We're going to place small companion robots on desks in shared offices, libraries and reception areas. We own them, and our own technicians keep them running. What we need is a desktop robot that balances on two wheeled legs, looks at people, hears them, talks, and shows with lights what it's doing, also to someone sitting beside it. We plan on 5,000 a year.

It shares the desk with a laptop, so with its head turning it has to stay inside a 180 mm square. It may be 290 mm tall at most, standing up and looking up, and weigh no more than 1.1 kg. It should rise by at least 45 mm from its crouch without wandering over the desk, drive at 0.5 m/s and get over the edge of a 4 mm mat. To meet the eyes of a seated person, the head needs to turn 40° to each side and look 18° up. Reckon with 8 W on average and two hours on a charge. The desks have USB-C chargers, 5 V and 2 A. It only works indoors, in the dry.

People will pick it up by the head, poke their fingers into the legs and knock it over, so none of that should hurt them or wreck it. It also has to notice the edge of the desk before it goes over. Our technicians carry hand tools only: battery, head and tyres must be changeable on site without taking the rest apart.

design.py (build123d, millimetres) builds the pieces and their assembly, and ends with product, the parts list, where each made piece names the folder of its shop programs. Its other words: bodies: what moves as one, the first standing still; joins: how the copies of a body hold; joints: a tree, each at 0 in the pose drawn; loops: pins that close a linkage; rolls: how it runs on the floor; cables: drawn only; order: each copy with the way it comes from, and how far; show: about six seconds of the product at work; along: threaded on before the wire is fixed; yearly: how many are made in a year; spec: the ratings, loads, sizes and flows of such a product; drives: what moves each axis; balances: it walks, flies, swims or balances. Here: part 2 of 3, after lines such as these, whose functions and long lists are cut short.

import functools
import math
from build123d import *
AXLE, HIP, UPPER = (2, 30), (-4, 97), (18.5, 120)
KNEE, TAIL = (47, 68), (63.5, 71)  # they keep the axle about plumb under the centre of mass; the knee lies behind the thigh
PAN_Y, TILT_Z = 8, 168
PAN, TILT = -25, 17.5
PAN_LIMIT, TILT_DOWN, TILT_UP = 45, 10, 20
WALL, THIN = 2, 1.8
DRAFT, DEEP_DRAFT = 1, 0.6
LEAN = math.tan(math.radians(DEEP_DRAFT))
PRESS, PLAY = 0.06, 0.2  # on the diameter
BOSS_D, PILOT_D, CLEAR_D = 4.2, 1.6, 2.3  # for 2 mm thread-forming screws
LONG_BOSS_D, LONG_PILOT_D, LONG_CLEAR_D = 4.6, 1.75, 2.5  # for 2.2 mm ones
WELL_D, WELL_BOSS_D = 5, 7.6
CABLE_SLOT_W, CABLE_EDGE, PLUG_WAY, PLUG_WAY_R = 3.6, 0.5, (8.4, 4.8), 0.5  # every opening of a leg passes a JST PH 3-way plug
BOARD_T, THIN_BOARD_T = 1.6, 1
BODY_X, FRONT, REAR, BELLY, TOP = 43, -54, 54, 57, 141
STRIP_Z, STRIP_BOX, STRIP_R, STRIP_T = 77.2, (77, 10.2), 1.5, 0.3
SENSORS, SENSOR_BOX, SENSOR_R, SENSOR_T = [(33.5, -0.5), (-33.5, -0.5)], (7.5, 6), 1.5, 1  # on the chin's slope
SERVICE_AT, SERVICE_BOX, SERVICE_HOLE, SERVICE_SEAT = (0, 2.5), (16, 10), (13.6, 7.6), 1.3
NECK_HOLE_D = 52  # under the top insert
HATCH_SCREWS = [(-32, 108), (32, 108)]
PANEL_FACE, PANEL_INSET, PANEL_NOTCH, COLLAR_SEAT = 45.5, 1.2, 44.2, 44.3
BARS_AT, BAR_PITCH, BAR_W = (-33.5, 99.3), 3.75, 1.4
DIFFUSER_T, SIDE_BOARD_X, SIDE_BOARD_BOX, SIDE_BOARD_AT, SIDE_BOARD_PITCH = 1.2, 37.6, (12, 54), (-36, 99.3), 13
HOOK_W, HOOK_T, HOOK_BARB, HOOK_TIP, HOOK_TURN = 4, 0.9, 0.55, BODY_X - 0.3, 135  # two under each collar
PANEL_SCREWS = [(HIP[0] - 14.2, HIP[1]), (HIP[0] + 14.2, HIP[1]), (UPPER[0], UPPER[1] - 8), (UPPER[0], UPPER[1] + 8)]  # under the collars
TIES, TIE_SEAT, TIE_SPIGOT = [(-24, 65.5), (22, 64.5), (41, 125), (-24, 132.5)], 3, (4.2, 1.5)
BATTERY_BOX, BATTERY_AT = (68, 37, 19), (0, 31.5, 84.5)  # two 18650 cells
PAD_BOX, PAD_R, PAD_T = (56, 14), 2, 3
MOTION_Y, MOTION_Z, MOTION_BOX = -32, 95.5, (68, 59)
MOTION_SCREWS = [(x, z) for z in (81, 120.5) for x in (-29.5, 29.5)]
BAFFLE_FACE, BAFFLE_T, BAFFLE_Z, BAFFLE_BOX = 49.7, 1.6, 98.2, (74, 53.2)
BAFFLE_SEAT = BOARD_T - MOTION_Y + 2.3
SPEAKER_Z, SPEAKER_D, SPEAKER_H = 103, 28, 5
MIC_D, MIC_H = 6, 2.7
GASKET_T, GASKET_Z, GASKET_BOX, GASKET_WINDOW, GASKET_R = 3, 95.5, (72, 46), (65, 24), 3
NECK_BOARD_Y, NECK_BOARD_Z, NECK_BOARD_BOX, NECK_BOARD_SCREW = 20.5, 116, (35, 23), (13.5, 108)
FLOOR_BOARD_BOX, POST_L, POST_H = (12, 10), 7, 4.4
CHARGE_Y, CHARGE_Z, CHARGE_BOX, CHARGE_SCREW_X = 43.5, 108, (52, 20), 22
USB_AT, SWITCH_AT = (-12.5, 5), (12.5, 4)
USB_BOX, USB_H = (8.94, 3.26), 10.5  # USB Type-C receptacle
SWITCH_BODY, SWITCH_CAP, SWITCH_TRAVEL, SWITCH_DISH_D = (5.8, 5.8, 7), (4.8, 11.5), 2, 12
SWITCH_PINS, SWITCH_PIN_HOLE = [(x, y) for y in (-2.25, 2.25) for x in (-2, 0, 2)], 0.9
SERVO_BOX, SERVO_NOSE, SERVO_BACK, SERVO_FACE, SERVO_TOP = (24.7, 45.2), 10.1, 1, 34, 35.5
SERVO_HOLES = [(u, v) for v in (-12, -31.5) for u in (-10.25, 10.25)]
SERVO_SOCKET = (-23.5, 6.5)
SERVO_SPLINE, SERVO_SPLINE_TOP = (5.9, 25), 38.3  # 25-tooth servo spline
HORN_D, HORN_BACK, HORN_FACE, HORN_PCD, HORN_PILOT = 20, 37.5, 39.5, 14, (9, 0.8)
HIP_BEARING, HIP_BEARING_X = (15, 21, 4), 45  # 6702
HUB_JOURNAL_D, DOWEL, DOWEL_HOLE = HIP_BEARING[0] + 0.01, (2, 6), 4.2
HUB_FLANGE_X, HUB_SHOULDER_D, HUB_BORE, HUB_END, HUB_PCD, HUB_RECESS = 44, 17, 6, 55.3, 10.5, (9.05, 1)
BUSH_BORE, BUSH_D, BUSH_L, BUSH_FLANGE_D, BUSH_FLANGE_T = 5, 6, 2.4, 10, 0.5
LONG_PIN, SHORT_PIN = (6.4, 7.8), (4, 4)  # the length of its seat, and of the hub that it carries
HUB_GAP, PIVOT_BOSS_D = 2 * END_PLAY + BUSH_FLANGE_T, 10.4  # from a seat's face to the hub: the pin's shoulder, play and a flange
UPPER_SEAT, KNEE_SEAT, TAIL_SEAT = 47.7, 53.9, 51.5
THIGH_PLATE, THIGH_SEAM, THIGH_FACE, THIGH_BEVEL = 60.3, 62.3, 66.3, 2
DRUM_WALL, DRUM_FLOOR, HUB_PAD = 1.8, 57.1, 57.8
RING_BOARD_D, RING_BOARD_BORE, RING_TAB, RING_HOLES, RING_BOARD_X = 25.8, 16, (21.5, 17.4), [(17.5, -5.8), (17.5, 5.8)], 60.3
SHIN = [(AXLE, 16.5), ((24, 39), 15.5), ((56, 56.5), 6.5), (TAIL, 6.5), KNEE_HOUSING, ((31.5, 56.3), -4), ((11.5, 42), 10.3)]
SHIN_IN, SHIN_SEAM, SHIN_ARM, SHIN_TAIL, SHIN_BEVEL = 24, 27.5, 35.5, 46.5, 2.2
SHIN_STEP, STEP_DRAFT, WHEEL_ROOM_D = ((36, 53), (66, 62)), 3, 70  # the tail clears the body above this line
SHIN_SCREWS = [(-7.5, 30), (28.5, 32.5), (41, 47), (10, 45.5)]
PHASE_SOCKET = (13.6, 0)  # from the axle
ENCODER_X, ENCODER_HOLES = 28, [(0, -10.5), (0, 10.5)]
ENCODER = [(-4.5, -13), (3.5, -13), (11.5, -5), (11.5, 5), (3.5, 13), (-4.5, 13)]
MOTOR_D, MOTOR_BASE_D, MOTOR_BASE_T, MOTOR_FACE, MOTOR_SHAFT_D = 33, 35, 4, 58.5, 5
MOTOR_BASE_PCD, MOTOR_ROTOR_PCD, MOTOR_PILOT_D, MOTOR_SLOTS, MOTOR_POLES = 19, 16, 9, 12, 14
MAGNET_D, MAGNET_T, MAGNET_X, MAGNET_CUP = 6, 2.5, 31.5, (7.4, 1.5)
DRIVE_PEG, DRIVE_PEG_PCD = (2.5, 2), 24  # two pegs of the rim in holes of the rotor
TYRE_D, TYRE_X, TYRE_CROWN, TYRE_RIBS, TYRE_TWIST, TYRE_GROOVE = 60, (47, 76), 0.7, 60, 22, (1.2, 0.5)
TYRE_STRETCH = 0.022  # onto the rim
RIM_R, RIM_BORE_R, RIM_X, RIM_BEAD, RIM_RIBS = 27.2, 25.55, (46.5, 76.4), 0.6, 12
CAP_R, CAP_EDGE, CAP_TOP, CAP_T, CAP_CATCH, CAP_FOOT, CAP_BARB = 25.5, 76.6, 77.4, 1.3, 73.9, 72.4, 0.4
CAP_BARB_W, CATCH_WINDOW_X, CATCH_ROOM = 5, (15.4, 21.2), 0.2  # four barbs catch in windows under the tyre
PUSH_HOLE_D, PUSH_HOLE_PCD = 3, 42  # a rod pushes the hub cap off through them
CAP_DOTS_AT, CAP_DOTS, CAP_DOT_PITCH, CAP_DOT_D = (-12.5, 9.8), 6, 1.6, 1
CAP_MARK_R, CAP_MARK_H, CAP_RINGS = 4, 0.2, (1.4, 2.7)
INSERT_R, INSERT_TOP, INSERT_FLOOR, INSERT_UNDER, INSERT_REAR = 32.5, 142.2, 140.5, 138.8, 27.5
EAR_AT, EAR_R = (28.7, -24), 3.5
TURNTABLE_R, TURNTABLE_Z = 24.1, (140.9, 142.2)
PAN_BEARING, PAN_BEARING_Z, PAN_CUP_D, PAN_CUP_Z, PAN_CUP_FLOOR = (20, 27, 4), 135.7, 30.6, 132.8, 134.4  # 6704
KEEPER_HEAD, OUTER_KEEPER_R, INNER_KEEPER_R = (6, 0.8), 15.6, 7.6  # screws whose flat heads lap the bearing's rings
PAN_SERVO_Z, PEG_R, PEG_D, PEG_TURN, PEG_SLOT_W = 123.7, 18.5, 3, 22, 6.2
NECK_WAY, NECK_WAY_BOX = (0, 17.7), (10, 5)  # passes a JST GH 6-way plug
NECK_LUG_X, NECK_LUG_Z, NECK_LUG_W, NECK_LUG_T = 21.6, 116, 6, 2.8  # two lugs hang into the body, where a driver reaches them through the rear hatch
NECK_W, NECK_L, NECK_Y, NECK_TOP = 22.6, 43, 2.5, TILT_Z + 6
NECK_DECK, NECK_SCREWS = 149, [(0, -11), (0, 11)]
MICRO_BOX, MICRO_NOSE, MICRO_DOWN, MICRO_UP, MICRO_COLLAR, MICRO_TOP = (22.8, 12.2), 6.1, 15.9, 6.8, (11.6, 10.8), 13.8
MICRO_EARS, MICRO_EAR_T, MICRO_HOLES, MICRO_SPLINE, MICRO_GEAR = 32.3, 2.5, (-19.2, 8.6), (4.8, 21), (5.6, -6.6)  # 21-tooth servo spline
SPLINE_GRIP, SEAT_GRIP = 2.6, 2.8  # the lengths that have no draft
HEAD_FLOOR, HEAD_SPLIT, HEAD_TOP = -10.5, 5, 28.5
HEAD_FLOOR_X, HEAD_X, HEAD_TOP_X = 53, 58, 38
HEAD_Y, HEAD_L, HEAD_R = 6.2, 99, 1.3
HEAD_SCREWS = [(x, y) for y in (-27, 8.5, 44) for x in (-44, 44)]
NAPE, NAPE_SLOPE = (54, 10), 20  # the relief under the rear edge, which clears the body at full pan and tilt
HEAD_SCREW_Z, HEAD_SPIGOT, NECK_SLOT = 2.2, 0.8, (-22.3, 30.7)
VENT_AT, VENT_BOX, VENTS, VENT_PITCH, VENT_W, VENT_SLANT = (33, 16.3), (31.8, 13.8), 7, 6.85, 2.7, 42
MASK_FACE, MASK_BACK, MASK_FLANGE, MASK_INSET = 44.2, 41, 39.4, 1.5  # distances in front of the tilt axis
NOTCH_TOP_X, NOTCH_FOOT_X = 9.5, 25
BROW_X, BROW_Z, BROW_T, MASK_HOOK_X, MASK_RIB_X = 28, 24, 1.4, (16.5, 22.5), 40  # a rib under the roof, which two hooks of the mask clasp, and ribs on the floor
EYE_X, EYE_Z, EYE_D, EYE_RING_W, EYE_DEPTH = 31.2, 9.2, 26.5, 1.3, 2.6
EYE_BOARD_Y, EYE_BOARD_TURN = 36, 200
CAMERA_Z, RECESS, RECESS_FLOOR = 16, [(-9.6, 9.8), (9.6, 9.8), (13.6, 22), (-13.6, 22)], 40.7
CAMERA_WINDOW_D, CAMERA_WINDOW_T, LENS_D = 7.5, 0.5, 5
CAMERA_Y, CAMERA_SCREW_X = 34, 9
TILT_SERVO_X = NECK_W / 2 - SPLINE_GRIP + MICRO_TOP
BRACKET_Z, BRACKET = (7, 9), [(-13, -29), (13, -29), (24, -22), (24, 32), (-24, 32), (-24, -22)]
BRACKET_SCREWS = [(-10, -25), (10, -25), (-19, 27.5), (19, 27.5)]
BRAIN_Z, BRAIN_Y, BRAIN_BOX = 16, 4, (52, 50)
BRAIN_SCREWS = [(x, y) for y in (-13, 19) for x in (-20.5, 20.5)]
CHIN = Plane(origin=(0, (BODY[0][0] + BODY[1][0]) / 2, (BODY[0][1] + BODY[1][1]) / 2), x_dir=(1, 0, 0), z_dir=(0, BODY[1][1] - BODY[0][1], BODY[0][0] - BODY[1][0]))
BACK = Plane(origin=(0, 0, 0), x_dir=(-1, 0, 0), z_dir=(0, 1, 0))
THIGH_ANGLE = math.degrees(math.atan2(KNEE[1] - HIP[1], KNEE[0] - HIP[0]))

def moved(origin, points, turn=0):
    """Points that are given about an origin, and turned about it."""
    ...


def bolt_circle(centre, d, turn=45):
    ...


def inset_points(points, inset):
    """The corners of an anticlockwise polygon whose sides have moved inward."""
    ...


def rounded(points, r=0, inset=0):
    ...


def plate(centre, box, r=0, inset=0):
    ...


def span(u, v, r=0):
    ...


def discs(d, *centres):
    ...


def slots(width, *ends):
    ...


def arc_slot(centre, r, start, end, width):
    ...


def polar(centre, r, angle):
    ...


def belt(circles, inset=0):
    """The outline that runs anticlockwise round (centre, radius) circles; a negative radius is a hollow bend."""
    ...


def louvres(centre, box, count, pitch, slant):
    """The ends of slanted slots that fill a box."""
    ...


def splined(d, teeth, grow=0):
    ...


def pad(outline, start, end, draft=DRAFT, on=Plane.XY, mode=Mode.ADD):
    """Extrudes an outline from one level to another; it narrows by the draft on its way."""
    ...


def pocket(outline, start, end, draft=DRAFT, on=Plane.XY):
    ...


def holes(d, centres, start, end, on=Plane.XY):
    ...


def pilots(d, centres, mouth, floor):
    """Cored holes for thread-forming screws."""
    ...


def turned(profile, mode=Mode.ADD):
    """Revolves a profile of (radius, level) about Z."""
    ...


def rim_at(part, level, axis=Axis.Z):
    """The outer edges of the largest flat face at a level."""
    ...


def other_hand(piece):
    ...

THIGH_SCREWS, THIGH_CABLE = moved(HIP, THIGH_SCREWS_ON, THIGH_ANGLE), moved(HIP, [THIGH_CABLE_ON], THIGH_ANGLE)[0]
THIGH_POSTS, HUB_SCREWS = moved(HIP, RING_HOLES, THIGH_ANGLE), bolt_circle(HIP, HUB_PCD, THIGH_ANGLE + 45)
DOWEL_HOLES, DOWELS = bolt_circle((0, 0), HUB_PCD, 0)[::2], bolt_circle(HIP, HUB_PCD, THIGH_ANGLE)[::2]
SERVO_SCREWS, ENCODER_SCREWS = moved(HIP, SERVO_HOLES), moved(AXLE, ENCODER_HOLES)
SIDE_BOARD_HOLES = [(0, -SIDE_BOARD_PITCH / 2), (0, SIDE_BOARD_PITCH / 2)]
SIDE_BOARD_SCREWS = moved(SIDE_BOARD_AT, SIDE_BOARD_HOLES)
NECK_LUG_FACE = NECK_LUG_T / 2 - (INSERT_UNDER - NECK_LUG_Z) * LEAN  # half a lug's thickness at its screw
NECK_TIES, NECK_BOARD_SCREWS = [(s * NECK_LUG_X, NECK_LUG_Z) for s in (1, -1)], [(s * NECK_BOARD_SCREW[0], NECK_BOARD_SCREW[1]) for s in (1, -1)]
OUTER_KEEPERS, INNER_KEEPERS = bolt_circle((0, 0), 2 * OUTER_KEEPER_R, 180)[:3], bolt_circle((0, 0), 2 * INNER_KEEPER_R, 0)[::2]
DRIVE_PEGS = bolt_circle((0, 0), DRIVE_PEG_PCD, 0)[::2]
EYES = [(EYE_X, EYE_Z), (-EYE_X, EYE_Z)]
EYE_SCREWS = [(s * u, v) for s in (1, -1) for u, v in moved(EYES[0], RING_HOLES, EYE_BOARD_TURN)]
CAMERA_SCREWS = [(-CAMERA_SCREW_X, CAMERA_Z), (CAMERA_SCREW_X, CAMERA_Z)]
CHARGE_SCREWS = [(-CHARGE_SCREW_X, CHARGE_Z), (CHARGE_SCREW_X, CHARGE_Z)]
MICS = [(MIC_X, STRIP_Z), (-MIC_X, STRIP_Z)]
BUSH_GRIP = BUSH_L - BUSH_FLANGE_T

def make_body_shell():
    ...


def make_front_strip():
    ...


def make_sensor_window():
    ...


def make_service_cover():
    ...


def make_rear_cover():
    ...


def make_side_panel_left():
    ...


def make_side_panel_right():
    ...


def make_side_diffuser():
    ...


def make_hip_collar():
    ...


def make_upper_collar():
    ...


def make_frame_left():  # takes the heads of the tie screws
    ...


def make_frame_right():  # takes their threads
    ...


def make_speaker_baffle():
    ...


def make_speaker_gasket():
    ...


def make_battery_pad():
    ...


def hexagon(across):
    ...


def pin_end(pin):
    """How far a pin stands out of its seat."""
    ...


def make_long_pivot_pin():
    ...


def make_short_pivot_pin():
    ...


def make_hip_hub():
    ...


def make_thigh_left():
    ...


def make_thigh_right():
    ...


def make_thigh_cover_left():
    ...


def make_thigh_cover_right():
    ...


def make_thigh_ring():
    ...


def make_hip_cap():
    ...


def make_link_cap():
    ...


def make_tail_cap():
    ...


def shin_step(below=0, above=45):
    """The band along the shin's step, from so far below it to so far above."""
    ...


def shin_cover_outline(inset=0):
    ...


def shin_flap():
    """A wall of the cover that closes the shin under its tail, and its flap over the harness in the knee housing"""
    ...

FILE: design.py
@functools.cache
def make_shin_cover_left():
    ceiling = SHIN_IN + THIN
    with BuildPart() as cover:
        pad(belt(SHIN), SHIN_SEAM, SHIN_IN)
        chamfer(rim_at(cover, SHIN_IN), SHIN_BEVEL)
        pocket(shin_step((SHIN_SEAM - SHIN_IN) * math.tan(math.radians(STEP_DRAFT))), SHIN_IN, SHIN_SEAM, STEP_DRAFT)
        pocket(shin_cover_outline(2.8), SHIN_SEAM, ceiling, 0)
        add(shin_flap())
        pad(discs(6.6, *SHIN_SCREWS), ceiling, SHIN_SEAM)
        holes(4.4, SHIN_SCREWS, SHIN_IN, SHIN_IN + 2)
        holes(CLEAR_D, SHIN_SCREWS, SHIN_IN, SHIN_SEAM)
    return cover.part


def make_shin_cover_right():
    return other_hand(make_shin_cover_left())


# ======== Wheels ========

RIM_WEB = (MOTOR_FACE, MOTOR_FACE + WALL)


def catch_windows():
    return span(CATCH_WINDOW_X, (CAP_FOOT, CAP_CATCH + CATCH_ROOM)) + span([-x for x in CATCH_WINDOW_X[::-1]], (CAP_FOOT, CAP_CATCH + CATCH_ROOM))


def make_rim():
    (inner, outer), (web_in, web_out) = RIM_X, RIM_WEB
    with BuildPart() as rim:
        turned([(MOTOR_PILOT_D / 2 + 0.05, web_in), (RIM_BORE_R - 0.1, web_in), (RIM_BORE_R + 0.1, inner), (RIM_R - 0.3, inner), (RIM_R, inner + 0.3),
                (RIM_R + 0.15, web_in - 0.6), (RIM_R + RIM_BEAD - 0.05, web_in + 0.2), (RIM_R + RIM_BEAD, sum(RIM_WEB) / 2), (RIM_R + RIM_BEAD - 0.05, web_out - 0.2), (RIM_R + 0.15, web_out + 0.6),
                (RIM_R, outer - 0.3), (RIM_R - 0.3, outer), (RIM_BORE_R + 0.2, outer), (RIM_BORE_R + 0.05, outer - 0.5),
                (RIM_BORE_R, CAP_FOOT), (CAP_R - 1, CAP_FOOT), (CAP_R - 1.15, web_out), (MOTOR_PILOT_D / 2 + 0.05, web_out)])
        pad(slots(1.2, *[moved((0, 0), [(RIM_BORE_R - 1.6, 0), (RIM_BORE_R + 0.2, 0)], 360 * k / RIM_RIBS) for k in range(RIM_RIBS)]), web_in, inner + 1.5, DEEP_DRAFT)
        pocket(catch_windows(), -TYRE_D, TYRE_D, 0, BACK)
        pad(discs(DRIVE_PEG[0] - 0.03, *DRIVE_PEGS), web_in, web_in - DRIVE_PEG[1], DEEP_DRAFT)
        holes(2.7, bolt_circle((0, 0), MOTOR_ROTOR_PCD), web_in, web_out)
        holes(PUSH_HOLE_D, bolt_circle((0, 0), PUSH_HOLE_PCD, 0)[::2], web_in, web_out)
    return rim.part


def tread_groove():
    """The cutter of one slanted groove, which follows the tyre's crown."""
    (inner, outer), (width, depth) = TYRE_X, TYRE_GROOVE
    r = depth / 2 + width ** 2 / (8 * depth)
    way = ThreePointArc(*[(*moved((0, 0), [(TYRE_D / 2 - TYRE_CROWN * t * t + r - depth, 0)], -t * TYRE_TWIST / 2)[0], (inner + outer + t * (outer - inner)) / 2) for t in (-1.1, 0, 1.1)])
    with BuildPart() as cutter:
        with BuildSketch(Plane(origin=way @ 0, x_dir=way @ 0 - way.arc_center, z_dir=way % 0)):
            Circle(r)
        revolve(axis=Axis(way.arc_center, (way @ 0 - way.arc_center).cross(way % 0)), revolution_arc=math.degrees(way.length / way.radius))
    return cutter.part


@functools.cache
def make_tyre_left():
    (inner, outer), (web_in, web_out), shoulder, bore = TYRE_X, RIM_WEB, TYRE_D / 2 - TYRE_CROWN, RIM_R / (1 + TYRE_STRETCH)
    with BuildPart() as tyre:
        with BuildSketch(Plane.XZ):
            with BuildLine():
                ThreePointArc((shoulder, inner + 0.6), (TYRE_D / 2, (inner + outer) / 2), (shoulder, outer - 0.6))
                Polyline((shoulder, outer - 0.6), (shoulder - 0.9, outer), (bore, outer), (bore, web_out + 0.6), (bore + RIM_BEAD - 0.05, web_out - 0.2),
                         (bore + RIM_BEAD - 0.05, web_in + 0.2), (bore, web_in - 0.6), (bore, inner), (shoulder - 0.9, inner), (shoulder, inner + 0.6))
            make_face()
        revolve(axis=Axis.Z)
        with PolarLocations(0, TYRE_RIBS, 1):
            add(tread_groove(), mode=Mode.SUBTRACT, clean=False)
    return tyre.part


def make_tyre_right():
    return other_hand(make_tyre_left())


def make_hub_cap():
    edge, bore, tip = CAP_R - 0.8, CAP_R - 1.3, RIM_BORE_R + CAP_BARB
    with BuildPart() as barbs:
        turned([(CAP_R - 0.5, CAP_FOOT), (CAP_R - 0.2, CAP_FOOT), (tip, CAP_CATCH - 0.3), (tip, CAP_CATCH), (CAP_R - 0.5, CAP_CATCH)])
        pad(slots(CAP_BARB_W, *[[polar((0, 0), r, turn) for r in (CAP_R - 5, CAP_R + 5)] for turn in range(45, 360, 90)]), CAP_FOOT, CAP_CATCH, 0, mode=Mode.INTERSECT)
    with BuildPart() as cap:
        with BuildSketch(Plane.XZ):
            with BuildLine():
                TangentArc((0, CAP_TOP), (edge, CAP_EDGE), tangent=(1, 0))
                Polyline((edge, CAP_EDGE), (CAP_R - 0.05, CAP_EDGE - 0.6), (CAP_R, CAP_CATCH), (CAP_R - 0.2, CAP_FOOT), (bore + 0.1, CAP_FOOT), (bore, CAP_EDGE - CAP_T))
                TangentArc((0, CAP_TOP - CAP_T), (bore, CAP_EDGE - CAP_T), tangent=(1, 0))
                Line((0, CAP_TOP - CAP_T), (0, CAP_TOP))
            make_face()
            add(span((0, CAP_MARK_R), (CAP_TOP - CAP_T - 0.1, CAP_TOP + CAP_MARK_H)))
            for r in CAP_RINGS:
                add(rounded([(r - 0.3, CAP_TOP + CAP_MARK_H), (r - 0.15, CAP_TOP), (r + 0.15, CAP_TOP), (r + 0.3, CAP_TOP + CAP_MARK_H)]), mode=Mode.SUBTRACT)
        revolve(axis=Axis.Z)
        add(barbs.part)
        grid = [(k - (CAP_DOTS - 1) / 2) * CAP_DOT_PITCH for k in range(CAP_DOTS)]
        holes(CAP_DOT_D, moved(CAP_DOTS_AT, [(u, v) for u in grid for v in grid], 41), CAP_TOP + 1, CAP_CATCH + 1)
    return cap.part

# ======== Neck ========

def make_top_insert():
    seat_top, ears = PAN_BEARING_Z + PAN_BEARING[2], [(s * EAR_AT[0], EAR_AT[1]) for s in (1, -1)]
    posts, foot = [(0, y) for y in MICRO_HOLES], PAN_SERVO_Z + MICRO_EAR_T
    with BuildPart() as insert:
        with BuildSketch(Plane.XY.offset(TOP)) as outline:
            Circle(INSERT_R)
            for ear in ears:
                add(belt([((0, 0), 17), (ear, EAR_R)]))
            add(span((-INSERT_R, INSERT_R), (INSERT_REAR, 2 * INSERT_R)), mode=Mode.SUBTRACT)
            fillet([v for v in outline.vertices() if abs(math.hypot(v.X, v.Y) - INSERT_R) < 0.01 and v.Y != 0], 2)
        extrude(amount=INSERT_TOP - TOP)
        chamfer(rim_at(insert, INSERT_TOP), 0.4)
        pad(discs(NECK_HOLE_D - 3 * PLAY), TOP, INSERT_UNDER, 2)  # spigot in the shell
        pocket(discs(2 * TURNTABLE_R + 1), INSERT_TOP, INSERT_FLOOR)
        # Cup of the pan bearing
        pad(discs(PAN_CUP_D), INSERT_UNDER, PAN_CUP_Z)
        bore, foot_r = (PAN_BEARING[1] - PRESS) / 2, PAN_BEARING[1] / 2 - 1.2
        pad(discs(BOSS_D + 0.8, *OUTER_KEEPERS[::2]) + slots(BOSS_D + 0.5, (OUTER_KEEPERS[1], posts[0])), INSERT_UNDER, PAN_CUP_Z)
        pad(slots(WALL, *[((s * OUTER_KEEPER_R, 0), (s * NECK_LUG_X, 0)) for s in (1, -1)]), INSERT_UNDER, PAN_CUP_Z)  # webs to the lugs
        turned([(0, INSERT_FLOOR), (bore + 0.4, INSERT_FLOOR), (bore + 0.1, seat_top), (bore, PAN_BEARING_Z + SEAT_GRIP), (bore, PAN_BEARING_Z), (foot_r, PAN_BEARING_Z),
                (foot_r - 0.1, PAN_CUP_FLOOR), (0, PAN_CUP_FLOOR)], Mode.SUBTRACT)
        holes(MICRO_COLLAR[0] + 0.4, [(0, 0)], PAN_BEARING_Z, PAN_CUP_Z)
        pocket(slots(MICRO_GEAR[0] + 0.6, ((0, 0), (0, MICRO_GEAR[1]))), PAN_BEARING_Z, PAN_CUP_Z, 0)
        # Seats of the screws that hold the outer ring down, and the way in for those under the inner ring
        holes(KEEPER_HEAD[0] + 2 * PLAY, OUTER_KEEPERS, INSERT_FLOOR, seat_top)
        pilots(PILOT_D, OUTER_KEEPERS, seat_top, PAN_CUP_Z + 1.2)
        pocket(slots(KEEPER_HEAD[0] + 3 * PLAY, moved((0, 0), INNER_KEEPERS, PAN)), PAN_BEARING_Z, PAN_CUP_Z, 0)
        # The slot of the neck harness and of the turntable's pegs, whose ends are the hard stops
        sweep = PAN_LIMIT + PEG_TURN - math.degrees((PEG_SLOT_W - PEG_D - 0.8) / 2 / PEG_R)
        pocket(arc_slot((0, 0), PEG_R, 90 - sweep, 90 + sweep, PEG_SLOT_W), INSERT_UNDER, INSERT_FLOOR, 0)
        # Posts of the pan servo, and lugs that are screwed to the frame
        pad(discs(BOSS_D + 0.2, *posts), PAN_CUP_Z, foot)
        pilots(PILOT_D, posts, foot, PAN_CUP_Z)
        pocket(discs(PILOT_D, posts[0]), INSERT_FLOOR, PAN_CUP_Z + 1.2)
        for x, z in NECK_TIES:
            pad(plate((x, 0), (NECK_LUG_W, NECK_LUG_T), 0.5), INSERT_UNDER, z - NECK_LUG_W / 2, DEEP_DRAFT)
        holes(LONG_CLEAR_D, NECK_TIES, -NECK_LUG_T, NECK_LUG_T, BACK)
    return insert.part


def neck_outline(inset=0):
    return slots(NECK_W - 2 * inset, [(0, NECK_Y + e * (NECK_L - NECK_W) / 2) for e in (-1, 1)])


PAN_SPLINE_TOP = PAN_SERVO_Z + MICRO_TOP


def make_turntable():
    (under, top), spigot, seat_top = TURNTABLE_Z, (PAN_BEARING[0] + PRESS) / 2, PAN_BEARING_Z + PAN_BEARING[2]
    socket = PAN_SPLINE_TOP - SPLINE_GRIP
    with BuildPart() as table:
        turned([(0, socket), (4.2, socket), (4.3, under - 0.6), (spigot - 1.7, under - 0.6), (spigot - 1.6, PAN_BEARING_Z), (spigot - 0.3, PAN_BEARING_Z), (spigot, seat_top - SEAT_GRIP),
                (spigot, seat_top), (spigot + 1, seat_top), (spigot + 1.05, under), (TURNTABLE_R, under), (TURNTABLE_R - 0.02, top - 0.3), (TURNTABLE_R - 0.3, top), (0, top)])
        pad(neck_outline(-1.1), top, top + 0.8, 10)
        pocket(neck_outline(-0.12), top + 0.8, top, 0)
        pocket(span((-NECK_W, NECK_W), (PEG_R, NECK_L)), top + 0.8, top, 5)  # the lip round the neck ends short of the plate's edge
        # Socket on the pan servo's spline, bosses of the neck and of the inner ring's screws
        pocket(splined(*MICRO_SPLINE), socket, PAN_SPLINE_TOP, 0)
        holes(2.2, [(0, 0)], PAN_SPLINE_TOP, top)
        holes(4.6, [(0, 0)], top, PAN_SPLINE_TOP + 1.6)
        pad(discs(BOSS_D + 0.2, *NECK_SCREWS), top, NECK_DECK)
        pilots(PILOT_D, NECK_SCREWS, NECK_DECK, top)
        pad(discs(BOSS_D, *INNER_KEEPERS), under - 0.6, PAN_BEARING_Z)
        pilots(PILOT_D, INNER_KEEPERS, PAN_BEARING_Z, top - 0.9)
        # Window for the neck harness, between two pegs that keep it from the slot's ends
        pad(discs(PEG_D, *[polar((0, 0), PEG_R, 90 + s * PEG_TURN) for s in (1, -1)]), under, INSERT_UNDER - 0.4)
        pocket(plate(NECK_WAY, NECK_WAY_BOX, 1), top, under, 0)
    return table.part


def make_neck():
    foot, deck_top, side = TURNTABLE_Z[1], NECK_DECK + THIN, NECK_W / 2
    with BuildPart() as neck:
        pad(neck_outline(), foot, NECK_TOP, DEEP_DRAFT)
        pocket(neck_outline(WALL), foot, NECK_DECK)
        pocket(neck_outline(WALL), NECK_TOP, deck_top, DEEP_DRAFT)
        holes(CLEAR_D, NECK_SCREWS, NECK_DECK, deck_top)
        holes(WELL_D + 1, [(0, 0)], NECK_DECK, deck_top)
        pocket(plate(NECK_WAY, NECK_WAY_BOX, 1), NECK_DECK, deck_top, 0)
        # Cheeks on the tilt axis: the servo's spline in the left one, a pivot pin in the right one
        inner = side - SHORT_PIN[0] - (TILT_Z - deck_top) * LEAN
        for s in (1, -1):
            pad(span(sorted((s * inner, s * (side - 1))), (-PIVOT_BOSS_D / 2, PIVOT_BOSS_D / 2), 0.8), deck_top, NECK_TOP - 0.5, DEEP_DRAFT)
            pad(discs(PIVOT_BOSS_D, (0, TILT_Z)), s * (side - 1), s * side, 0, Plane.YZ)
        pocket(Pos(0, TILT_Z) * splined(*MICRO_SPLINE), side, side - SPLINE_GRIP, 0, Plane.YZ)
        holes(BUSH_D, [(0, TILT_Z)], -side, -inner, Plane.YZ)
    return neck.part


# ======== Head ========

BRACKET_WALL_X = NECK_W / 2 + HUB_GAP


def make_tilt_bracket():
    (under, top), ear = BRACKET_Z, TILT_SERVO_X - MICRO_EAR_T
    with BuildPart() as bracket:
        pad(rounded(BRACKET, 3), under, top)
        pocket(neck_outline(-0.7), under, top, 0)
        pocket(Pos(0, 3) * neck_outline(-0.7), under, top, 0)
        holes(CLEAR_D, BRACKET_SCREWS, under, top)
        # Posts of the tilt servo
        for y in MICRO_HOLES:
            pad(span((ear - 6.1, ear + 0.03), (y - 2.2, y + 2.2), 0.5), under, -3.2, DEEP_DRAFT)
        holes(PILOT_D, [(y, 0) for y in MICRO_HOLES], ear + 1, ear - 7, Plane.YZ)
        # Cheek with the two bushes
        pad(span((-BRACKET_WALL_X - SHORT_PIN[1] - 0.05, -BRACKET_WALL_X + 0.05), (-7, 7), 0.5), under, -5.5, DEEP_DRAFT)
        holes(BUSH_D, [(0, 0)], -BRACKET_WALL_X + 1, -BRACKET_WALL_X - SHORT_PIN[1] - 1, Plane.YZ)
        pad(discs(BOSS_D + 0.3, *BRAIN_SCREWS), top, BRAIN_Z)
        pilots(PILOT_D, BRAIN_SCREWS, BRAIN_Z, top)
    return bracket.part


def head_half(level, half_width, wall=0):
    """Half of the head's form, from the split to the floor or the roof; with a wall, the room inside it."""
    way, slope = math.copysign(1, level - HEAD_SPLIT), (HEAD_X - half_width) / abs(level - HEAD_SPLIT)
    far = level - way * wall
    with BuildPart() as half:
        for z in (HEAD_SPLIT, far):
            rise = abs(z - HEAD_SPLIT)
            with BuildSketch(Plane.XY.offset(z)):
                with Locations((0, HEAD_Y)):
                    Rectangle(2 * (HEAD_X - slope * rise - wall * math.hypot(1, slope)), HEAD_L - 2 * (wall + rise * math.tan(math.radians(DRAFT))))
        loft(ruled=True)
        if not wall:
            fillet([e for e in half.edges() if abs(e.center().Z - HEAD_SPLIT) > 1], HEAD_R)
    return half.part


def mask_outline(inset=0):
    hexagon = inset_points([(HEAD_FLOOR_X, HEAD_FLOOR), (HEAD_X, HEAD_SPLIT), (HEAD_TOP_X, HEAD_TOP), (-HEAD_TOP_X, HEAD_TOP), (-HEAD_X, HEAD_SPLIT), (-HEAD_FLOOR_X, HEAD_FLOOR)], MASK_INSET)
    foot, bridge = HEAD_FLOOR + MASK_INSET, HEAD_SPLIT + 0.15
    return rounded([*hexagon, (-NOTCH_FOOT_X, foot), (-NOTCH_TOP_X, bridge), (NOTCH_TOP_X, bridge), (NOTCH_FOOT_X, foot)], 1, inset)


def make_head_lower():
    floor, well_top = HEAD_FLOOR + WALL, HEAD_SPLIT
    slope, nape = Plane(Pos(0, HEAD_Y + HEAD_L / 2 - NAPE[1], HEAD_FLOOR) * Rot(NAPE_SLOPE, 0, 0)), plate((0, NAPE[1] / 2), (NAPE[0] + 7, NAPE[1] + 22))
    with BuildPart() as room:
        add(head_half(HEAD_FLOOR, HEAD_FLOOR_X, WALL))
        pocket(plate((0, NAPE[1] / 2), (NAPE[0] + 11.6, NAPE[1] + 26)), -6, WALL, 30, slope)
    with BuildPart() as shell:
        add(head_half(HEAD_FLOOR, HEAD_FLOOR_X))
        add(room.part, mode=Mode.SUBTRACT)
        pocket(nape, -6, 0, 30, slope)
        pocket(mask_outline(-0.1), MASK_FACE, MASK_BACK - 0.05, 0, Plane.XZ)
        pocket(slots(NECK_W + 2, [(0, NECK_SLOT[0] + NECK_W / 2 + 1), (0, NECK_SLOT[1] - NECK_W / 2 - 1)]), HEAD_FLOOR, floor, 0)
        # Screw wells
        pad(discs(WELL_BOSS_D + 0.6, *HEAD_SCREWS), floor, well_top)
        pocket(discs(WELL_D + 0.5, *HEAD_SCREWS), HEAD_FLOOR, HEAD_SCREW_Z)
        holes(LONG_BOSS_D + PLAY, HEAD_SCREWS, well_top, well_top - HEAD_SPIGOT)
        holes(LONG_CLEAR_D, HEAD_SCREWS, well_top, HEAD_FLOOR)
        # Posts of the tilt bracket, and ribs behind the mask
        pad(discs(BOSS_D + 0.6, *BRACKET_SCREWS), floor, BRACKET_Z[0])
        pilots(PILOT_D, BRACKET_SCREWS, BRACKET_Z[0], floor + 6)
        for x, front, top in ((4, MASK_FLANGE, 0), (MASK_RIB_X, MASK_BACK - 0.02, -3.5)):
            for s in (1, -1):
                pad(span((s * x - 0.65, s * x + 0.65), (0.03 - front, 7 - front)), floor, top, DEEP_DRAFT)
    return shell.part


def make_head_upper():
    room = head_half(HEAD_TOP, HEAD_TOP_X, WALL)
    with BuildPart() as bosses:
        pad(discs(LONG_BOSS_D + 0.4, *HEAD_SCREWS), HEAD_TOP - 6, HEAD_SPLIT, DEEP_DRAFT)
        add(room, mode=Mode.INTERSECT)
        pad(discs(LONG_BOSS_D, *HEAD_SCREWS), HEAD_SPLIT, HEAD_SPLIT - HEAD_SPIGOT, 5)
        pilots(LONG_PILOT_D, HEAD_SCREWS, HEAD_SPLIT - HEAD_SPIGOT, HEAD_SPLIT + 9)
    with BuildPart() as shell:
        add(head_half(HEAD_TOP, HEAD_TOP_X))
        add(room, mode=Mode.SUBTRACT)
        pocket(mask_outline(-0.1), MASK_FACE, MASK_BACK - 0.05, 0, Plane.XZ)
        pocket(span((-NOTCH_TOP_X - 1, NOTCH_TOP_X + 1), (HEAD_SPLIT, HEAD_SPLIT + 1)), MASK_FACE, MASK_FLANGE, 0, Plane.XZ)
        pocket(slots(VENT_W, *louvres(VENT_AT, VENT_BOX, VENTS, VENT_PITCH, VENT_SLANT)), HEAD_X, -HEAD_X, 0, Plane.YZ)
        add(bosses.part)
        pad(span((-BROW_X, BROW_X), (0.05 - MASK_BACK, 0.05 + BROW_T - MASK_BACK)), HEAD_TOP - WALL, BROW_Z, DEEP_DRAFT)  # the mask's seat
    return shell.part


def make_face_mask():
    foot, top = HEAD_FLOOR + WALL + 0.1, HEAD_SPLIT + 1.6
    with BuildPart() as mask:
        pad(mask_outline(), MASK_BACK, MASK_FACE)
        chamfer(rim_at(mask, MASK_FACE), 0.4)
        pad(rounded([(-NOTCH_FOOT_X - 1.6, foot), (NOTCH_FOOT_X + 1.6, foot), (NOTCH_TOP_X + 0.7, top), (-NOTCH_TOP_X - 0.7, top)], 0.5), MASK_BACK, MASK_FLANGE)  # behind the chin
        pocket(discs(EYE_D + 0.2, *EYES), MASK_BACK, MASK_FACE)
        # Camera recess
        pad(rounded(RECESS, 3.4, -1.4), MASK_BACK, MASK_FLANGE)
        pocket(rounded(RECESS, 2), MASK_FACE, RECESS_FLOOR, 5)
        holes(LENS_D + PLAY, [(0, CAMERA_Z)], MASK_FACE, MASK_FLANGE)
        # Hooks round the rib under the roof
        catch = MASK_BACK - BROW_T - 0.1
        for xs in (sorted(s * x for x in MASK_HOOK_X) for s in (1, -1)):
            pad(span(xs, (BROW_Z - 0.3 - BROW_T, BROW_Z - 0.3)), MASK_BACK, catch, 0)
            pad(span(xs, (BROW_Z - 0.3 - BROW_T, HEAD_TOP - WALL - 0.5)), catch, catch - BROW_T)
        # Bosses of the camera and the eye boards
        pad(discs(BOSS_D, *CAMERA_SCREWS), MASK_FLANGE, CAMERA_Y)
        pilots(PILOT_D, CAMERA_SCREWS, CAMERA_Y, MASK_FLANGE + 0.2)
        pad(discs(BOSS_D, *EYE_SCREWS), MASK_BACK, EYE_BOARD_Y)
        pilots(PILOT_D, EYE_SCREWS, EYE_BOARD_Y, MASK_BACK + 0.6)
    return mask.part


EYE_SEAT = MASK_FACE - EYE_DEPTH - 1.1


def make_eye_ring():
    r, bore = EYE_D / 2, EYE_D / 2 - EYE_RING_W
    with BuildPart() as ring:
        turned([(bore - 1, MASK_FLANGE), (r + 1.2, MASK_FLANGE), (r + 1.2, MASK_BACK), (r + 0.05, MASK_BACK), (r, MASK_FACE), (bore + 0.06, MASK_FACE), (bore, EYE_SEAT), (bore - 1, EYE_SEAT)])
    return ring.part


def make_eye_window():
    r, pane = EYE_D / 2 - EYE_RING_W, MASK_FACE - EYE_DEPTH
    with BuildPart() as window:
        turned([(0, EYE_SEAT), (r - 0.12, EYE_SEAT), (r - 0.05, MASK_FACE), (r - 1.1, MASK_FACE), (r - 1.2, pane), (0, pane)])
    return window.part


def make_camera_window():
    with BuildPart() as window:
        pad(discs(CAMERA_WINDOW_D), 0, CAMERA_WINDOW_T, 0)
    return window.part


# ======== Circuit boards ========

def board(outline, thickness, hole_d, centres):
    with BuildPart() as bare:
        pad(outline, 0, thickness, 0)
        holes(hole_d, centres, 0, thickness)
    return bare.part


MOTION_HOLES, BRAIN_HOLES, CHARGE_HOLES = moved((0, -MOTION_Z), MOTION_SCREWS), moved((0, -BRAIN_Y), BRAIN_SCREWS), moved((0, -CHARGE_Z), CHARGE_SCREWS)


def make_motion_board():
    return board(plate((0, 0), MOTION_BOX, 2), BOARD_T, 2.4, MOTION_HOLES)


def make_processor_board():
    return board(plate((0, 0), BRAIN_BOX, 2), BOARD_T, 2.2, BRAIN_HOLES)


def make_charge_board():
    with BuildSketch() as outline:
        add(plate((0, 0), CHARGE_BOX, 2))
        add(discs(SWITCH_PIN_HOLE, *moved(SWITCH_AT, SWITCH_PINS)), mode=Mode.SUBTRACT)
    return board(outline.sketch, BOARD_T, 2.2, CHARGE_HOLES)


def make_neck_board():
    return board(plate((0, 0), NECK_BOARD_BOX, 2), BOARD_T, 2.2, moved((0, -NECK_BOARD_Z), NECK_BOARD_SCREWS))


def make_floor_sensor_board():
    with BuildPart() as bare:
        pad(plate((0, 0), FLOOR_BOARD_BOX, 1), 0, THIN_BOARD_T, 0)
    return bare.part


def make_side_light_board():
    return board(plate((0, 0), SIDE_BOARD_BOX, 2), THIN_BOARD_T, 2.2, SIDE_BOARD_HOLES)


def make_encoder_board():
    return board(rounded(ENCODER, 1), THIN_BOARD_T, 2.2, ENCODER_HOLES)


def make_ring_light_board():
    with BuildSketch() as outline:
        Circle(RING_BOARD_D / 2)
        add(span((0, RING_TAB[0]), (-RING_TAB[1] / 2, RING_TAB[1] / 2), 2))
        Circle(RING_BOARD_BORE / 2, mode=Mode.SUBTRACT)
    return board(outline.sketch, THIN_BOARD_T, 2.2, RING_HOLES)


# ======== Bought parts ========

def make_hip_servo_case():
    middle = (0, SERVO_NOSE - SERVO_BOX[1] / 2)
    with BuildPart() as case:
        pad(plate(middle, SERVO_BOX, 2), SERVO_BACK, SERVO_FACE, 0)
        pad(belt([((0, 0), 7), ((0, -26), 5)]), SERVO_FACE, SERVO_TOP, 0)
        holes(SERVO_SPLINE[0] + 0.2, [(0, 0)], SERVO_TOP, SERVO_TOP - 4)
        holes(PILOT_D, SERVO_HOLES, SERVO_FACE, SERVO_FACE - 6)
        for s in (1, -1):  # bus sockets
            pocket(plate((s * SERVO_BOX[0] / 2, SERVO_SOCKET[0]), (6, 10)), SERVO_SOCKET[1] - 2.5, SERVO_SOCKET[1] + 2.5, 0)
    return case.part


def make_hip_servo_output():
    with BuildPart() as output:
        pad(discs(SERVO_SPLINE[0]), SERVO_TOP - 4, SERVO_TOP, 0)
        pad(splined(*SERVO_SPLINE), SERVO_TOP, SERVO_SPLINE_TOP, 0)
        holes(3, [(0, 0)], SERVO_SPLINE_TOP, SERVO_TOP - 3)
    return output.part


def make_hip_horn():
    with BuildPart() as horn:
        pad(discs(HORN_D), HORN_BACK, HORN_FACE, 0)
        pad(discs(HORN_PILOT[0]), SERVO_TOP + 0.5, HORN_FACE + HORN_PILOT[1], 0)
        pocket(splined(*SERVO_SPLINE, 0.02), SERVO_TOP, SERVO_SPLINE_TOP, 0)
        holes(3.2, [(0, 0)], SERVO_TOP, HORN_FACE + 1)
        holes(2.2, bolt_circle((0, 0), HORN_PCD, 0), HORN_BACK, HORN_FACE)
    return horn.part


def make_neck_servo_case():
    middle = (MICRO_NOSE - MICRO_BOX[0] / 2, 0)
    with BuildPart() as case:
        pad(plate(middle, MICRO_BOX, 0.6), -MICRO_DOWN, MICRO_UP, 0)
        pad(plate(middle, (MICRO_EARS, MICRO_BOX[1]), 1), 0, MICRO_EAR_T, 0)
        holes(2.1, [(u, 0) for u in MICRO_HOLES], 0, MICRO_EAR_T)
        pad(discs(MICRO_COLLAR[0]), MICRO_UP, MICRO_COLLAR[1], 0)
        pad(discs(MICRO_GEAR[0], (MICRO_GEAR[1], 0)), MICRO_UP, MICRO_COLLAR[1], 0)
        holes(MICRO_SPLINE[0] + 0.2, [(0, 0)], MICRO_COLLAR[1], MICRO_COLLAR[1] - 3)
    return case.part


def make_neck_servo_output():
    with BuildPart() as output:
        pad(discs(MICRO_SPLINE[0]), MICRO_COLLAR[1] - 3, MICRO_COLLAR[1], 0)
        pad(splined(*MICRO_SPLINE, 0.03), MICRO_COLLAR[1], MICRO_TOP, 0)
        holes(2, [(0, 0)], MICRO_TOP, MICRO_TOP - 4)
    return output.part


def make_motor_stator():
    base_top, stack = SHIN_ARM + MOTOR_BASE_T, (SHIN_ARM + 7.5, SHIN_ARM + 15.5)
    with BuildPart() as stator:
        pad(discs(MOTOR_BASE_D), SHIN_ARM, base_top, 0)
        chamfer(rim_at(stator, SHIN_ARM), 0.5)
        pad(discs(MOTOR_PILOT_D), SHIN_ARM, SHIN_ARM - 1.2, 0)
        pad(discs(13), base_top, stack[1] + 1.5, 0)  # tube with the two bearings
        for turn in (360 * k / MOTOR_SLOTS for k in range(MOTOR_SLOTS)):
            pad(Rot(0, 0, turn) * belt([((8, 0), 1.7), ((10.6, 0), 2.3)]), stack[0] - 1.5, stack[1] + 1.5, 0)  # coil
            pad(Rot(0, 0, turn) * span((12.4, 13.4), (-2.8, 2.8)), *stack, 0)  # tooth
        holes(MOTOR_SHAFT_D + 0.06, [(0, 0)], SHIN_ARM - 2, MOTOR_FACE)
        holes(2.5, bolt_circle((0, 0), MOTOR_BASE_PCD), SHIN_ARM, base_top)
        holes(MAGNET_CUP[0] + 0.4, [(0, 0)], SHIN_ARM - 2, SHIN_ARM)
        pocket(plate(PHASE_SOCKET, PLUG_WAY[::-1], 0.5), SHIN_ARM, base_top, 0)  # JST PH 3-way socket
    return stator.part


def make_motor_rotor():
    r, mouth, lid, seat = MOTOR_D / 2, SHIN_ARM + MOTOR_BASE_T + 0.5, MOTOR_FACE - 4, MAGNET_X + MAGNET_T
    with BuildPart() as rotor:
        turned([(0, seat), (MOTOR_SHAFT_D / 2, seat), (MOTOR_SHAFT_D / 2, SHIN_ARM + 17.05), (4, SHIN_ARM + 17.05), (4, lid), (r - 1.2, lid), (r - 1.2, mouth), (r, mouth),
                (r, MOTOR_FACE - 1), (r - 1, MOTOR_FACE), (MOTOR_PILOT_D / 2, MOTOR_FACE), (MOTOR_PILOT_D / 2, MOTOR_FACE + 1.5), (0, MOTOR_FACE + 1.5)])
        for turn in (360 * k / MOTOR_POLES for k in range(MOTOR_POLES)):
            pad(Rot(0, 0, turn) * span((14, r - 1), (-2.5, 2.5)), SHIN_ARM + 7, SHIN_ARM + 16, 0)  # magnet
        holes(2.5, bolt_circle((0, 0), MOTOR_ROTOR_PCD), MOTOR_FACE, lid)
        holes(DRIVE_PEG[0], DRIVE_PEGS, MOTOR_FACE, lid)
        pad(discs(MAGNET_CUP[0]), seat + 1, seat - MAGNET_CUP[1], 0)  # centres the encoder's magnet
        holes(MAGNET_D + 0.06, [(0, 0)], seat, MAGNET_X)
    return rotor.part


def ring(bore, d, length, start=0):
    with BuildPart() as part:
        pad(discs(d), start, start + length, 0)
        holes(bore, [(0, 0)], start, start + length)
    return part.part


def bearing_rings(bore, d, width):
    race = bore + (d - bore) * 0.35
    with BuildPart() as outer:
        turned([(race / 2 + 0.03, 0.3), (d / 2 - 0.9, 0.3), (d / 2 - 0.9, 0), (d / 2, 0), (d / 2, width), (d / 2 - 0.9, width), (d / 2 - 0.9, width - 0.3), (race / 2 + 0.03, width - 0.3)])
    return ring(bore, race, width), outer.part


def make_bush():
    with BuildPart() as bush:
        turned([(BUSH_BORE / 2, -BUSH_GRIP), (BUSH_D / 2 - 0.3, -BUSH_GRIP), (BUSH_D / 2, 0.5 - BUSH_GRIP), (BUSH_D / 2, 0), (BUSH_FLANGE_D / 2, 0), (BUSH_FLANGE_D / 2, BUSH_FLANGE_T), (BUSH_BORE / 2, BUSH_FLANGE_T)])
    return bush.part


def cap_screw(d, length, head_d, key):
    with BuildPart() as screw:
        turned([(0, -length), (0.38 * d, -length), (d / 2, 0.12 * d - length), (d / 2, 0), (head_d / 2, 0), (head_d / 2, 0.9 * d), (head_d / 2 - 0.1 * d, d), (0, d)])
        pocket(hexagon(key), d, 0.45 * d, 0)
    return screw.part


def make_rim_screw():  # with a captive washer, whose face is at z = 0
    with BuildPart() as screw:
        with Locations((0, 0, 0.8)):
            add(cap_screw(2.5, 6, 4.5, 2))
        pad(discs(8), 0, 0.8, 0)
    return screw.part


def pan_screw(d, length, head_d, head_h, point):
    with BuildPart() as screw:
        tip = 0.2 if point > d / 2 else d / 2 - point
        turned([(0, -length), (tip, -length), (d / 2, point - length), (d / 2, 0), (head_d / 2, 0), (head_d / 2, 0.5 * head_h), (0.32 * head_d, head_h), (0, head_h)])
        for box in ((d, d / 4), (d / 4, d)):
            pocket(plate((0, 0), box), head_h, head_h / 2, 0)
    return screw.part


def make_dowel():
    with BuildPart() as dowel:
        pad(discs(DOWEL[0]), 0, DOWEL[1], 0)
    return dowel.part


def make_magnet():
    with BuildPart() as magnet:
        pad(discs(MAGNET_D), 0, MAGNET_T, 0)
    return magnet.part


def make_battery():
    with BuildPart() as pack:
        pad(plate((0, 0), BATTERY_BOX[1:], 9), -BATTERY_BOX[0] / 2, BATTERY_BOX[0] / 2, 0, Plane.YZ)
    return pack.part


def make_speaker():
    r = SPEAKER_D / 2
    with BuildPart() as speaker:
        turned([(0, -SPEAKER_H), (6.5, -SPEAKER_H), (6.5, -3.2), (r - 3, -3.2), (r - 1.8, -1.2), (r, -1.2), (r, 0), (r - 2.2, 0), (r - 2.2, -0.6), (4.5, -2), (2.5, -1.3), (0, -1.1)])
    return speaker.part


def make_microphone():
    with BuildPart() as capsule:
        pad(discs(MIC_D), 0, -MIC_H, 0)
    return capsule.part


def make_camera():
    with BuildPart() as camera:
        pad(plate((0, 0), (23, 9.6), 1), CAMERA_Y - 1, CAMERA_Y, 0)
        holes(2.2, moved((0, -CAMERA_Z), CAMERA_SCREWS), CAMERA_Y - 1, CAMERA_Y)
        pad(plate((0, 0), (8.5, 8.5), 0.5), CAMERA_Y, CAMERA_Y + 3.5, 0)
        pad(discs(LENS_D), CAMERA_Y + 3.5, RECESS_FLOOR - 0.1, 0)
        pocket(discs(LENS_D - 1.5), RECESS_FLOOR - 0.1, RECESS_FLOOR - 0.8, 60)
    return camera.part


def make_usb_socket():
    with BuildPart() as socket:
        pad(plate((0, 0), USB_BOX, 1.5), 0, USB_H, 0)
        pocket(plate((0, 0), USB_BOX, 1.2, 0.3), USB_H, USB_H - 6.2, 0)
        pad(plate((0, 0), (6.7, 0.7)), USB_H - 6.2, USB_H - 1.7, 0)
    return socket.part


def make_power_switch():
    with BuildPart() as switch:
        pad(plate((0, 0), SWITCH_BODY[:2], 0.3), 0, SWITCH_BODY[2], 0)
        pad(plate((0, 0), (2.8, 2.8)), SWITCH_BODY[2], SWITCH_CAP[1], 0)
        pad(discs(SWITCH_CAP[0]), SWITCH_BODY[2] + SWITCH_TRAVEL + 0.2, SWITCH_CAP[1], 0)
        for at in SWITCH_PINS:
            pad(plate(at, (0.6, 0.3)), 0, -3.5, 0)
    return switch.part


# ======== Places ========

SIDES = (1, -1)  # left, right
OVER = Rot(180, 0, 0)


def on(plane, at=(0, 0), level=0, turn=0):
    return plane.location * Pos(*at, level) * Rot(0, 0, turn)


def side(s, at=(0, 0), level=0, turn=None):
    """A place on the left (1) or right (-1) side, with its z axis pointing outward."""
    return Plane(origin=(s * level, *at), x_dir=(0, s, 0), z_dir=(s, 0, 0)).location * Rot(0, 0, 0 if turn is None else 90 - s * (90 - turn))


PAN_BASE = Pos(0, PAN_Y, 0)
NECK = PAN_BASE * Rot(0, 0, PAN)
HEAD = NECK * Pos(0, 0, TILT_Z) * Rot(-TILT, 0, 0)
FACE = HEAD * Plane.XZ.location
PAN_SERVO = PAN_BASE * Pos(0, 0, PAN_SERVO_Z) * Rot(0, 0, 90)
TILT_SERVO = HEAD * side(-1, (0, 0), -TILT_SERVO_X) * Rot(0, 0, 180)
TILT_SPLINE = NECK * Pos(0, 0, TILT_Z) * side(-1, (0, 0), -TILT_SERVO_X) * Rot(0, 0, 180)
CHARGE_BOARD = on(BACK, (0, CHARGE_Z), CHARGE_Y - BOARD_T)


def per_side(name, centres, level, inward=False):
    """Groups of fasteners on both sides; inward: their heads face the mid-plane."""
    return {(name, s): [side(s, at, level) * (OVER if inward else Location()) for at in centres] for s in SIDES}

def on_chin(s):
    """The place of a floor sensor's board, on the drafted inside of the chin, with its socket toward the mid-plane."""
    at = SENSORS[SIDES.index(s)]
    return on(CHIN, at, -WALL - (BODY_X - abs(at[0])) * LEAN, 90 - 90 * s) * Rot(0, -DEEP_DRAFT, 0) * Pos(0, 0, -THIN_BOARD_T)


PIVOTS = {**{(name, s): (side(s, at, seat), pin) for name, at, seat, pin in (("upper", UPPER, UPPER_SEAT, LONG_PIN), ("knee", KNEE, KNEE_SEAT, LONG_PIN), ("tail", TAIL, TAIL_SEAT, SHORT_PIN)) for s in SIDES},
          "tilt": (HEAD * side(-1, (0, 0), NECK_W / 2), SHORT_PIN)}  # the face of each seat, and its pin
FASTENERS = {
    "Short screw": {
        **per_side("hip servo", SERVO_SCREWS, SERVO_FACE + THIN), **per_side("panel", PANEL_SCREWS, COLLAR_SEAT), **per_side("side board", SIDE_BOARD_SCREWS, SIDE_BOARD_X, True),
        **per_side("thigh board", THIGH_POSTS, RING_BOARD_X + THIN_BOARD_T), **per_side("thigh cover", THIGH_SCREWS, HUB_END, True), **per_side("encoder", ENCODER_SCREWS, ENCODER_X, True),
        "charge board": [on(BACK, at, CHARGE_Y - BOARD_T) * OVER for at in CHARGE_SCREWS],
        "neck board": [on(BACK, at, NECK_BOARD_Y + BOARD_T) for at in NECK_BOARD_SCREWS],
        "neck": [NECK * Pos(*at, NECK_DECK + THIN) for at in NECK_SCREWS],
        "bracket": [HEAD * Pos(*at, BRACKET_Z[1]) for at in BRACKET_SCREWS],
        "processor": [HEAD * Pos(*at, BRAIN_Z + BOARD_T) for at in BRAIN_SCREWS],
        "eye boards": [FACE * Pos(*at, EYE_BOARD_Y - THIN_BOARD_T) * OVER for at in EYE_SCREWS],
        "camera": [FACE * Pos(*at, CAMERA_Y - 1) * OVER for at in CAMERA_SCREWS]},
    "Long screw": {
        "ties": [side(1, at, TIE_SEAT + 0.3) for at in TIES], "top insert": [on(BACK, at, PAN_Y + NECK_LUG_FACE) for at in NECK_TIES],
        "baffle": [on(Plane.XZ, at, BAFFLE_SEAT) for at in MOTION_SCREWS],
        "rear cover": [on(BACK, at, REAR - WALL) for at in HATCH_SCREWS],
        "head": [HEAD * Pos(*at, HEAD_SCREW_Z) * OVER for at in HEAD_SCREWS]},
    "Servo screw": {name: [servo * Pos(u, 0, 0) * OVER for u in MICRO_HOLES] for name, servo in (("pan servo", PAN_SERVO), ("tilt servo", TILT_SERVO))},
    "Dowel": per_side("hub", DOWELS, HUB_PAD - DOWEL[1]),
    "Shin screw": per_side("shin cover", SHIN_SCREWS, SHIN_IN + 2, True),
    "Horn screw": {**per_side("horn", bolt_circle(HIP, HORN_PCD, THIGH_ANGLE), HORN_BACK, True), "turntable": [NECK * Pos(0, 0, PAN_SPLINE_TOP + 1.6)]},
    "Spline screw": per_side("spline", [HIP], HORN_FACE + HORN_PILOT[1]),
    "Thigh screw": per_side("hub", HUB_SCREWS, HUB_PAD),
    "Motor screw": per_side("stator", bolt_circle(AXLE, MOTOR_BASE_PCD), SHIN_ARM - WALL, True),
    "Rim screw": per_side("rim", bolt_circle(AXLE, MOTOR_ROTOR_PCD), RIM_WEB[1]),
    "Bearing screw": {"outer ring": [PAN_BASE * Pos(*at, PAN_BEARING_Z + PAN_BEARING[2]) for at in OUTER_KEEPERS], "inner ring": [NECK * Pos(*at, PAN_BEARING_Z) * OVER for at in INNER_KEEPERS]},
    "Long pivot pin": {key: [seat] for key, (seat, pin) in PIVOTS.items() if pin == LONG_PIN},
    "Short pivot pin": {key: [seat] for key, (seat, pin) in PIVOTS.items() if pin == SHORT_PIN},
    "Pivot screw": {key: [seat * Pos(0, 0, pin_end(pin))] for key, (seat, pin) in PIVOTS.items()},
    "Bush": {key: [seat * Pos(0, 0, HUB_GAP) * OVER, seat * Pos(0, 0, HUB_GAP + pin[1])] for key, (seat, pin) in PIVOTS.items()},
}


def places(piece):
    return [place for group in FASTENERS[piece].values() for place in group]


def copies(piece, *groups):
    """The names of a fastener's copies in some of its groups."""
    owners = [key for key, group in FASTENERS[piece].items() for _ in group]
    return [f"{piece}-{n + 1}" for n, key in enumerate(owners) if key in groups]


if __name__ == "__main__":
    sensor_window, floor_board, microphone = make_sensor_window(), make_floor_sensor_board(), make_microphone()
    diffuser, side_board, ring_board, encoder_board = make_side_diffuser(), make_side_light_board(), make_ring_light_board(), make_encoder_board()
    hip_collar, upper_collar, hub, thigh_ring, hip_cap, link_cap = make_hip_collar(), make_upper_collar(), make_hip_hub(), make_thigh_ring(), make_hip_cap(), make_link_cap()
    hip_case, hip_output, horn, neck_case, neck_output = make_hip_servo_case(), make_hip_servo_output(), make_hip_horn(), make_neck_servo_case(), make_neck_servo_output()
    (hip_inner, hip_outer), (pan_inner, pan_outer) = bearing_rings(*HIP_BEARING), bearing_rings(*PAN_BEARING)
    stator, rotor, magnet, rim, hub_cap = make_motor_stator(), make_motor_rotor(), make_magnet(), make_rim(), make_hub_cap()
    eye_ring, eye_window, tail_cap, bush, long_pin, short_pin = make_eye_ring(), make_eye_window(), make_tail_cap(), make_bush(), make_long_pivot_pin(), make_short_pivot_pin()
    pivot_screw, bearing_screw, rim_screw = pan_screw(3, 4, 7, 1, 0.36), pan_screw(2, 5, *KEEPER_HEAD, 1.6), make_rim_screw()
    short_screw, servo_screw, long_screw = pan_screw(2, 6, 3.8, 1.66, 1.6), pan_screw(2, 8, 3.8, 1.66, 1.6), pan_screw(2.2, 9.5, 4.2, 1.83, 1.76)
    horn_screw, spline_screw, dowel = pan_screw(2, 5, 4, 1.6, 0.24), pan_screw(3, 6, 5.6, 2.4, 0.36), make_dowel()
    shin_screw, thigh_screw, motor_screw = cap_screw(2, 8, 3.8, 1.5), cap_screw(2, 6, 3.8, 1.5), cap_screw(2.5, 5, 4.5, 2)
    assembly = Compound(children=[
        Location() * make_body_shell(),  # Body shell-1
        on(Plane.XZ, (0, STRIP_Z), -FRONT - STRIP_T) * make_front_strip(),  # Front strip-1
        *[on(CHIN, at, -SENSOR_T) * sensor_window for at in SENSORS],  # Sensor window
        *[on_chin(s) * floor_board for s in SIDES],  # Floor sensor board
        on(CHIN, SERVICE_AT, -SERVICE_SEAT) * make_service_cover(),  # Service cover-1
        on(BACK) * make_rear_cover(),  # Rear cover-1
        CHARGE_BOARD * make_charge_board(),  # Charge board-1
        CHARGE_BOARD * Pos(*USB_AT, BOARD_T) * make_usb_socket(),  # Charging socket-1
        CHARGE_BOARD * Pos(*SWITCH_AT, BOARD_T) * make_power_switch(),  # Power switch-1
        on(BACK, (0, BATTERY_AT[2]), REAR - WALL - PAD_T) * make_battery_pad(),  # Battery pad-1
        Pos(*BATTERY_AT) * make_battery(),  # Battery-1
        side(1) * make_frame_left(),  # Frame left-1
        side(-1) * make_frame_right(),  # Frame right-1
        on(Plane.XZ, (0, MOTION_Z), -MOTION_Y) * make_motion_board(),  # Motion board-1
        on(BACK, (0, NECK_BOARD_Z), NECK_BOARD_Y) * make_neck_board(),  # Neck board-1
        on(Plane.XZ) * make_speaker_baffle(),  # Speaker baffle-1
        on(Plane.XZ, (0, GASKET_Z), BAFFLE_FACE) * make_speaker_gasket(),  # Speaker gasket-1
        on(Plane.XZ, (0, SPEAKER_Z), BAFFLE_FACE - BAFFLE_T) * make_speaker(),  # Speaker-1
        *[on(Plane.XZ, at, BAFFLE_FACE - BAFFLE_T) * microphone for at in MICS],  # Microphone
        side(1) * make_side_panel_left(),  # Side panel left-1
        side(-1) * make_side_panel_right(),  # Side panel right-1
        *[side(s, BARS_AT, 0, 0) * diffuser for s in SIDES],  # Side diffuser
        *[side(s, SIDE_BOARD_AT, SIDE_BOARD_X, 0) * side_board for s in SIDES],  # Side light board
        *[side(s, HIP, 0, HOOK_TURN) * hip_collar for s in SIDES],  # Hip collar
        *[side(s, UPPER, 0, HOOK_TURN) * upper_collar for s in SIDES],  # Upper collar
        *[side(s, HIP) * hip_case for s in SIDES],  # Hip servo case
        *[side(s, HIP, 0, THIGH_ANGLE) * hip_output for s in SIDES],  # Hip servo output
        *[side(s, HIP, 0, THIGH_ANGLE) * horn for s in SIDES],  # Hip horn
        *[side(s, HIP, 0, THIGH_ANGLE) * hub for s in SIDES],  # Hip hub
        *[side(s, HIP, HIP_BEARING_X) * hip_inner for s in SIDES],  # Hip bearing inner ring
        *[side(s, HIP, HIP_BEARING_X) * hip_outer for s in SIDES],  # Hip bearing outer ring
        side(1) * make_thigh_left(),  # Thigh left-1
        side(-1) * make_thigh_right(),  # Thigh right-1
        side(1) * make_thigh_cover_left(),  # Thigh cover left-1
        side(-1) * make_thigh_cover_right(),  # Thigh cover right-1
        *[side(s, HIP) * thigh_ring for s in SIDES],  # Thigh ring
        *[side(s, HIP, THIGH_FACE - THIN) * hip_cap for s in SIDES],  # Hip cap
        *[side(s, HIP, RING_BOARD_X, THIGH_ANGLE) * ring_board for s in SIDES],  # Ring light board
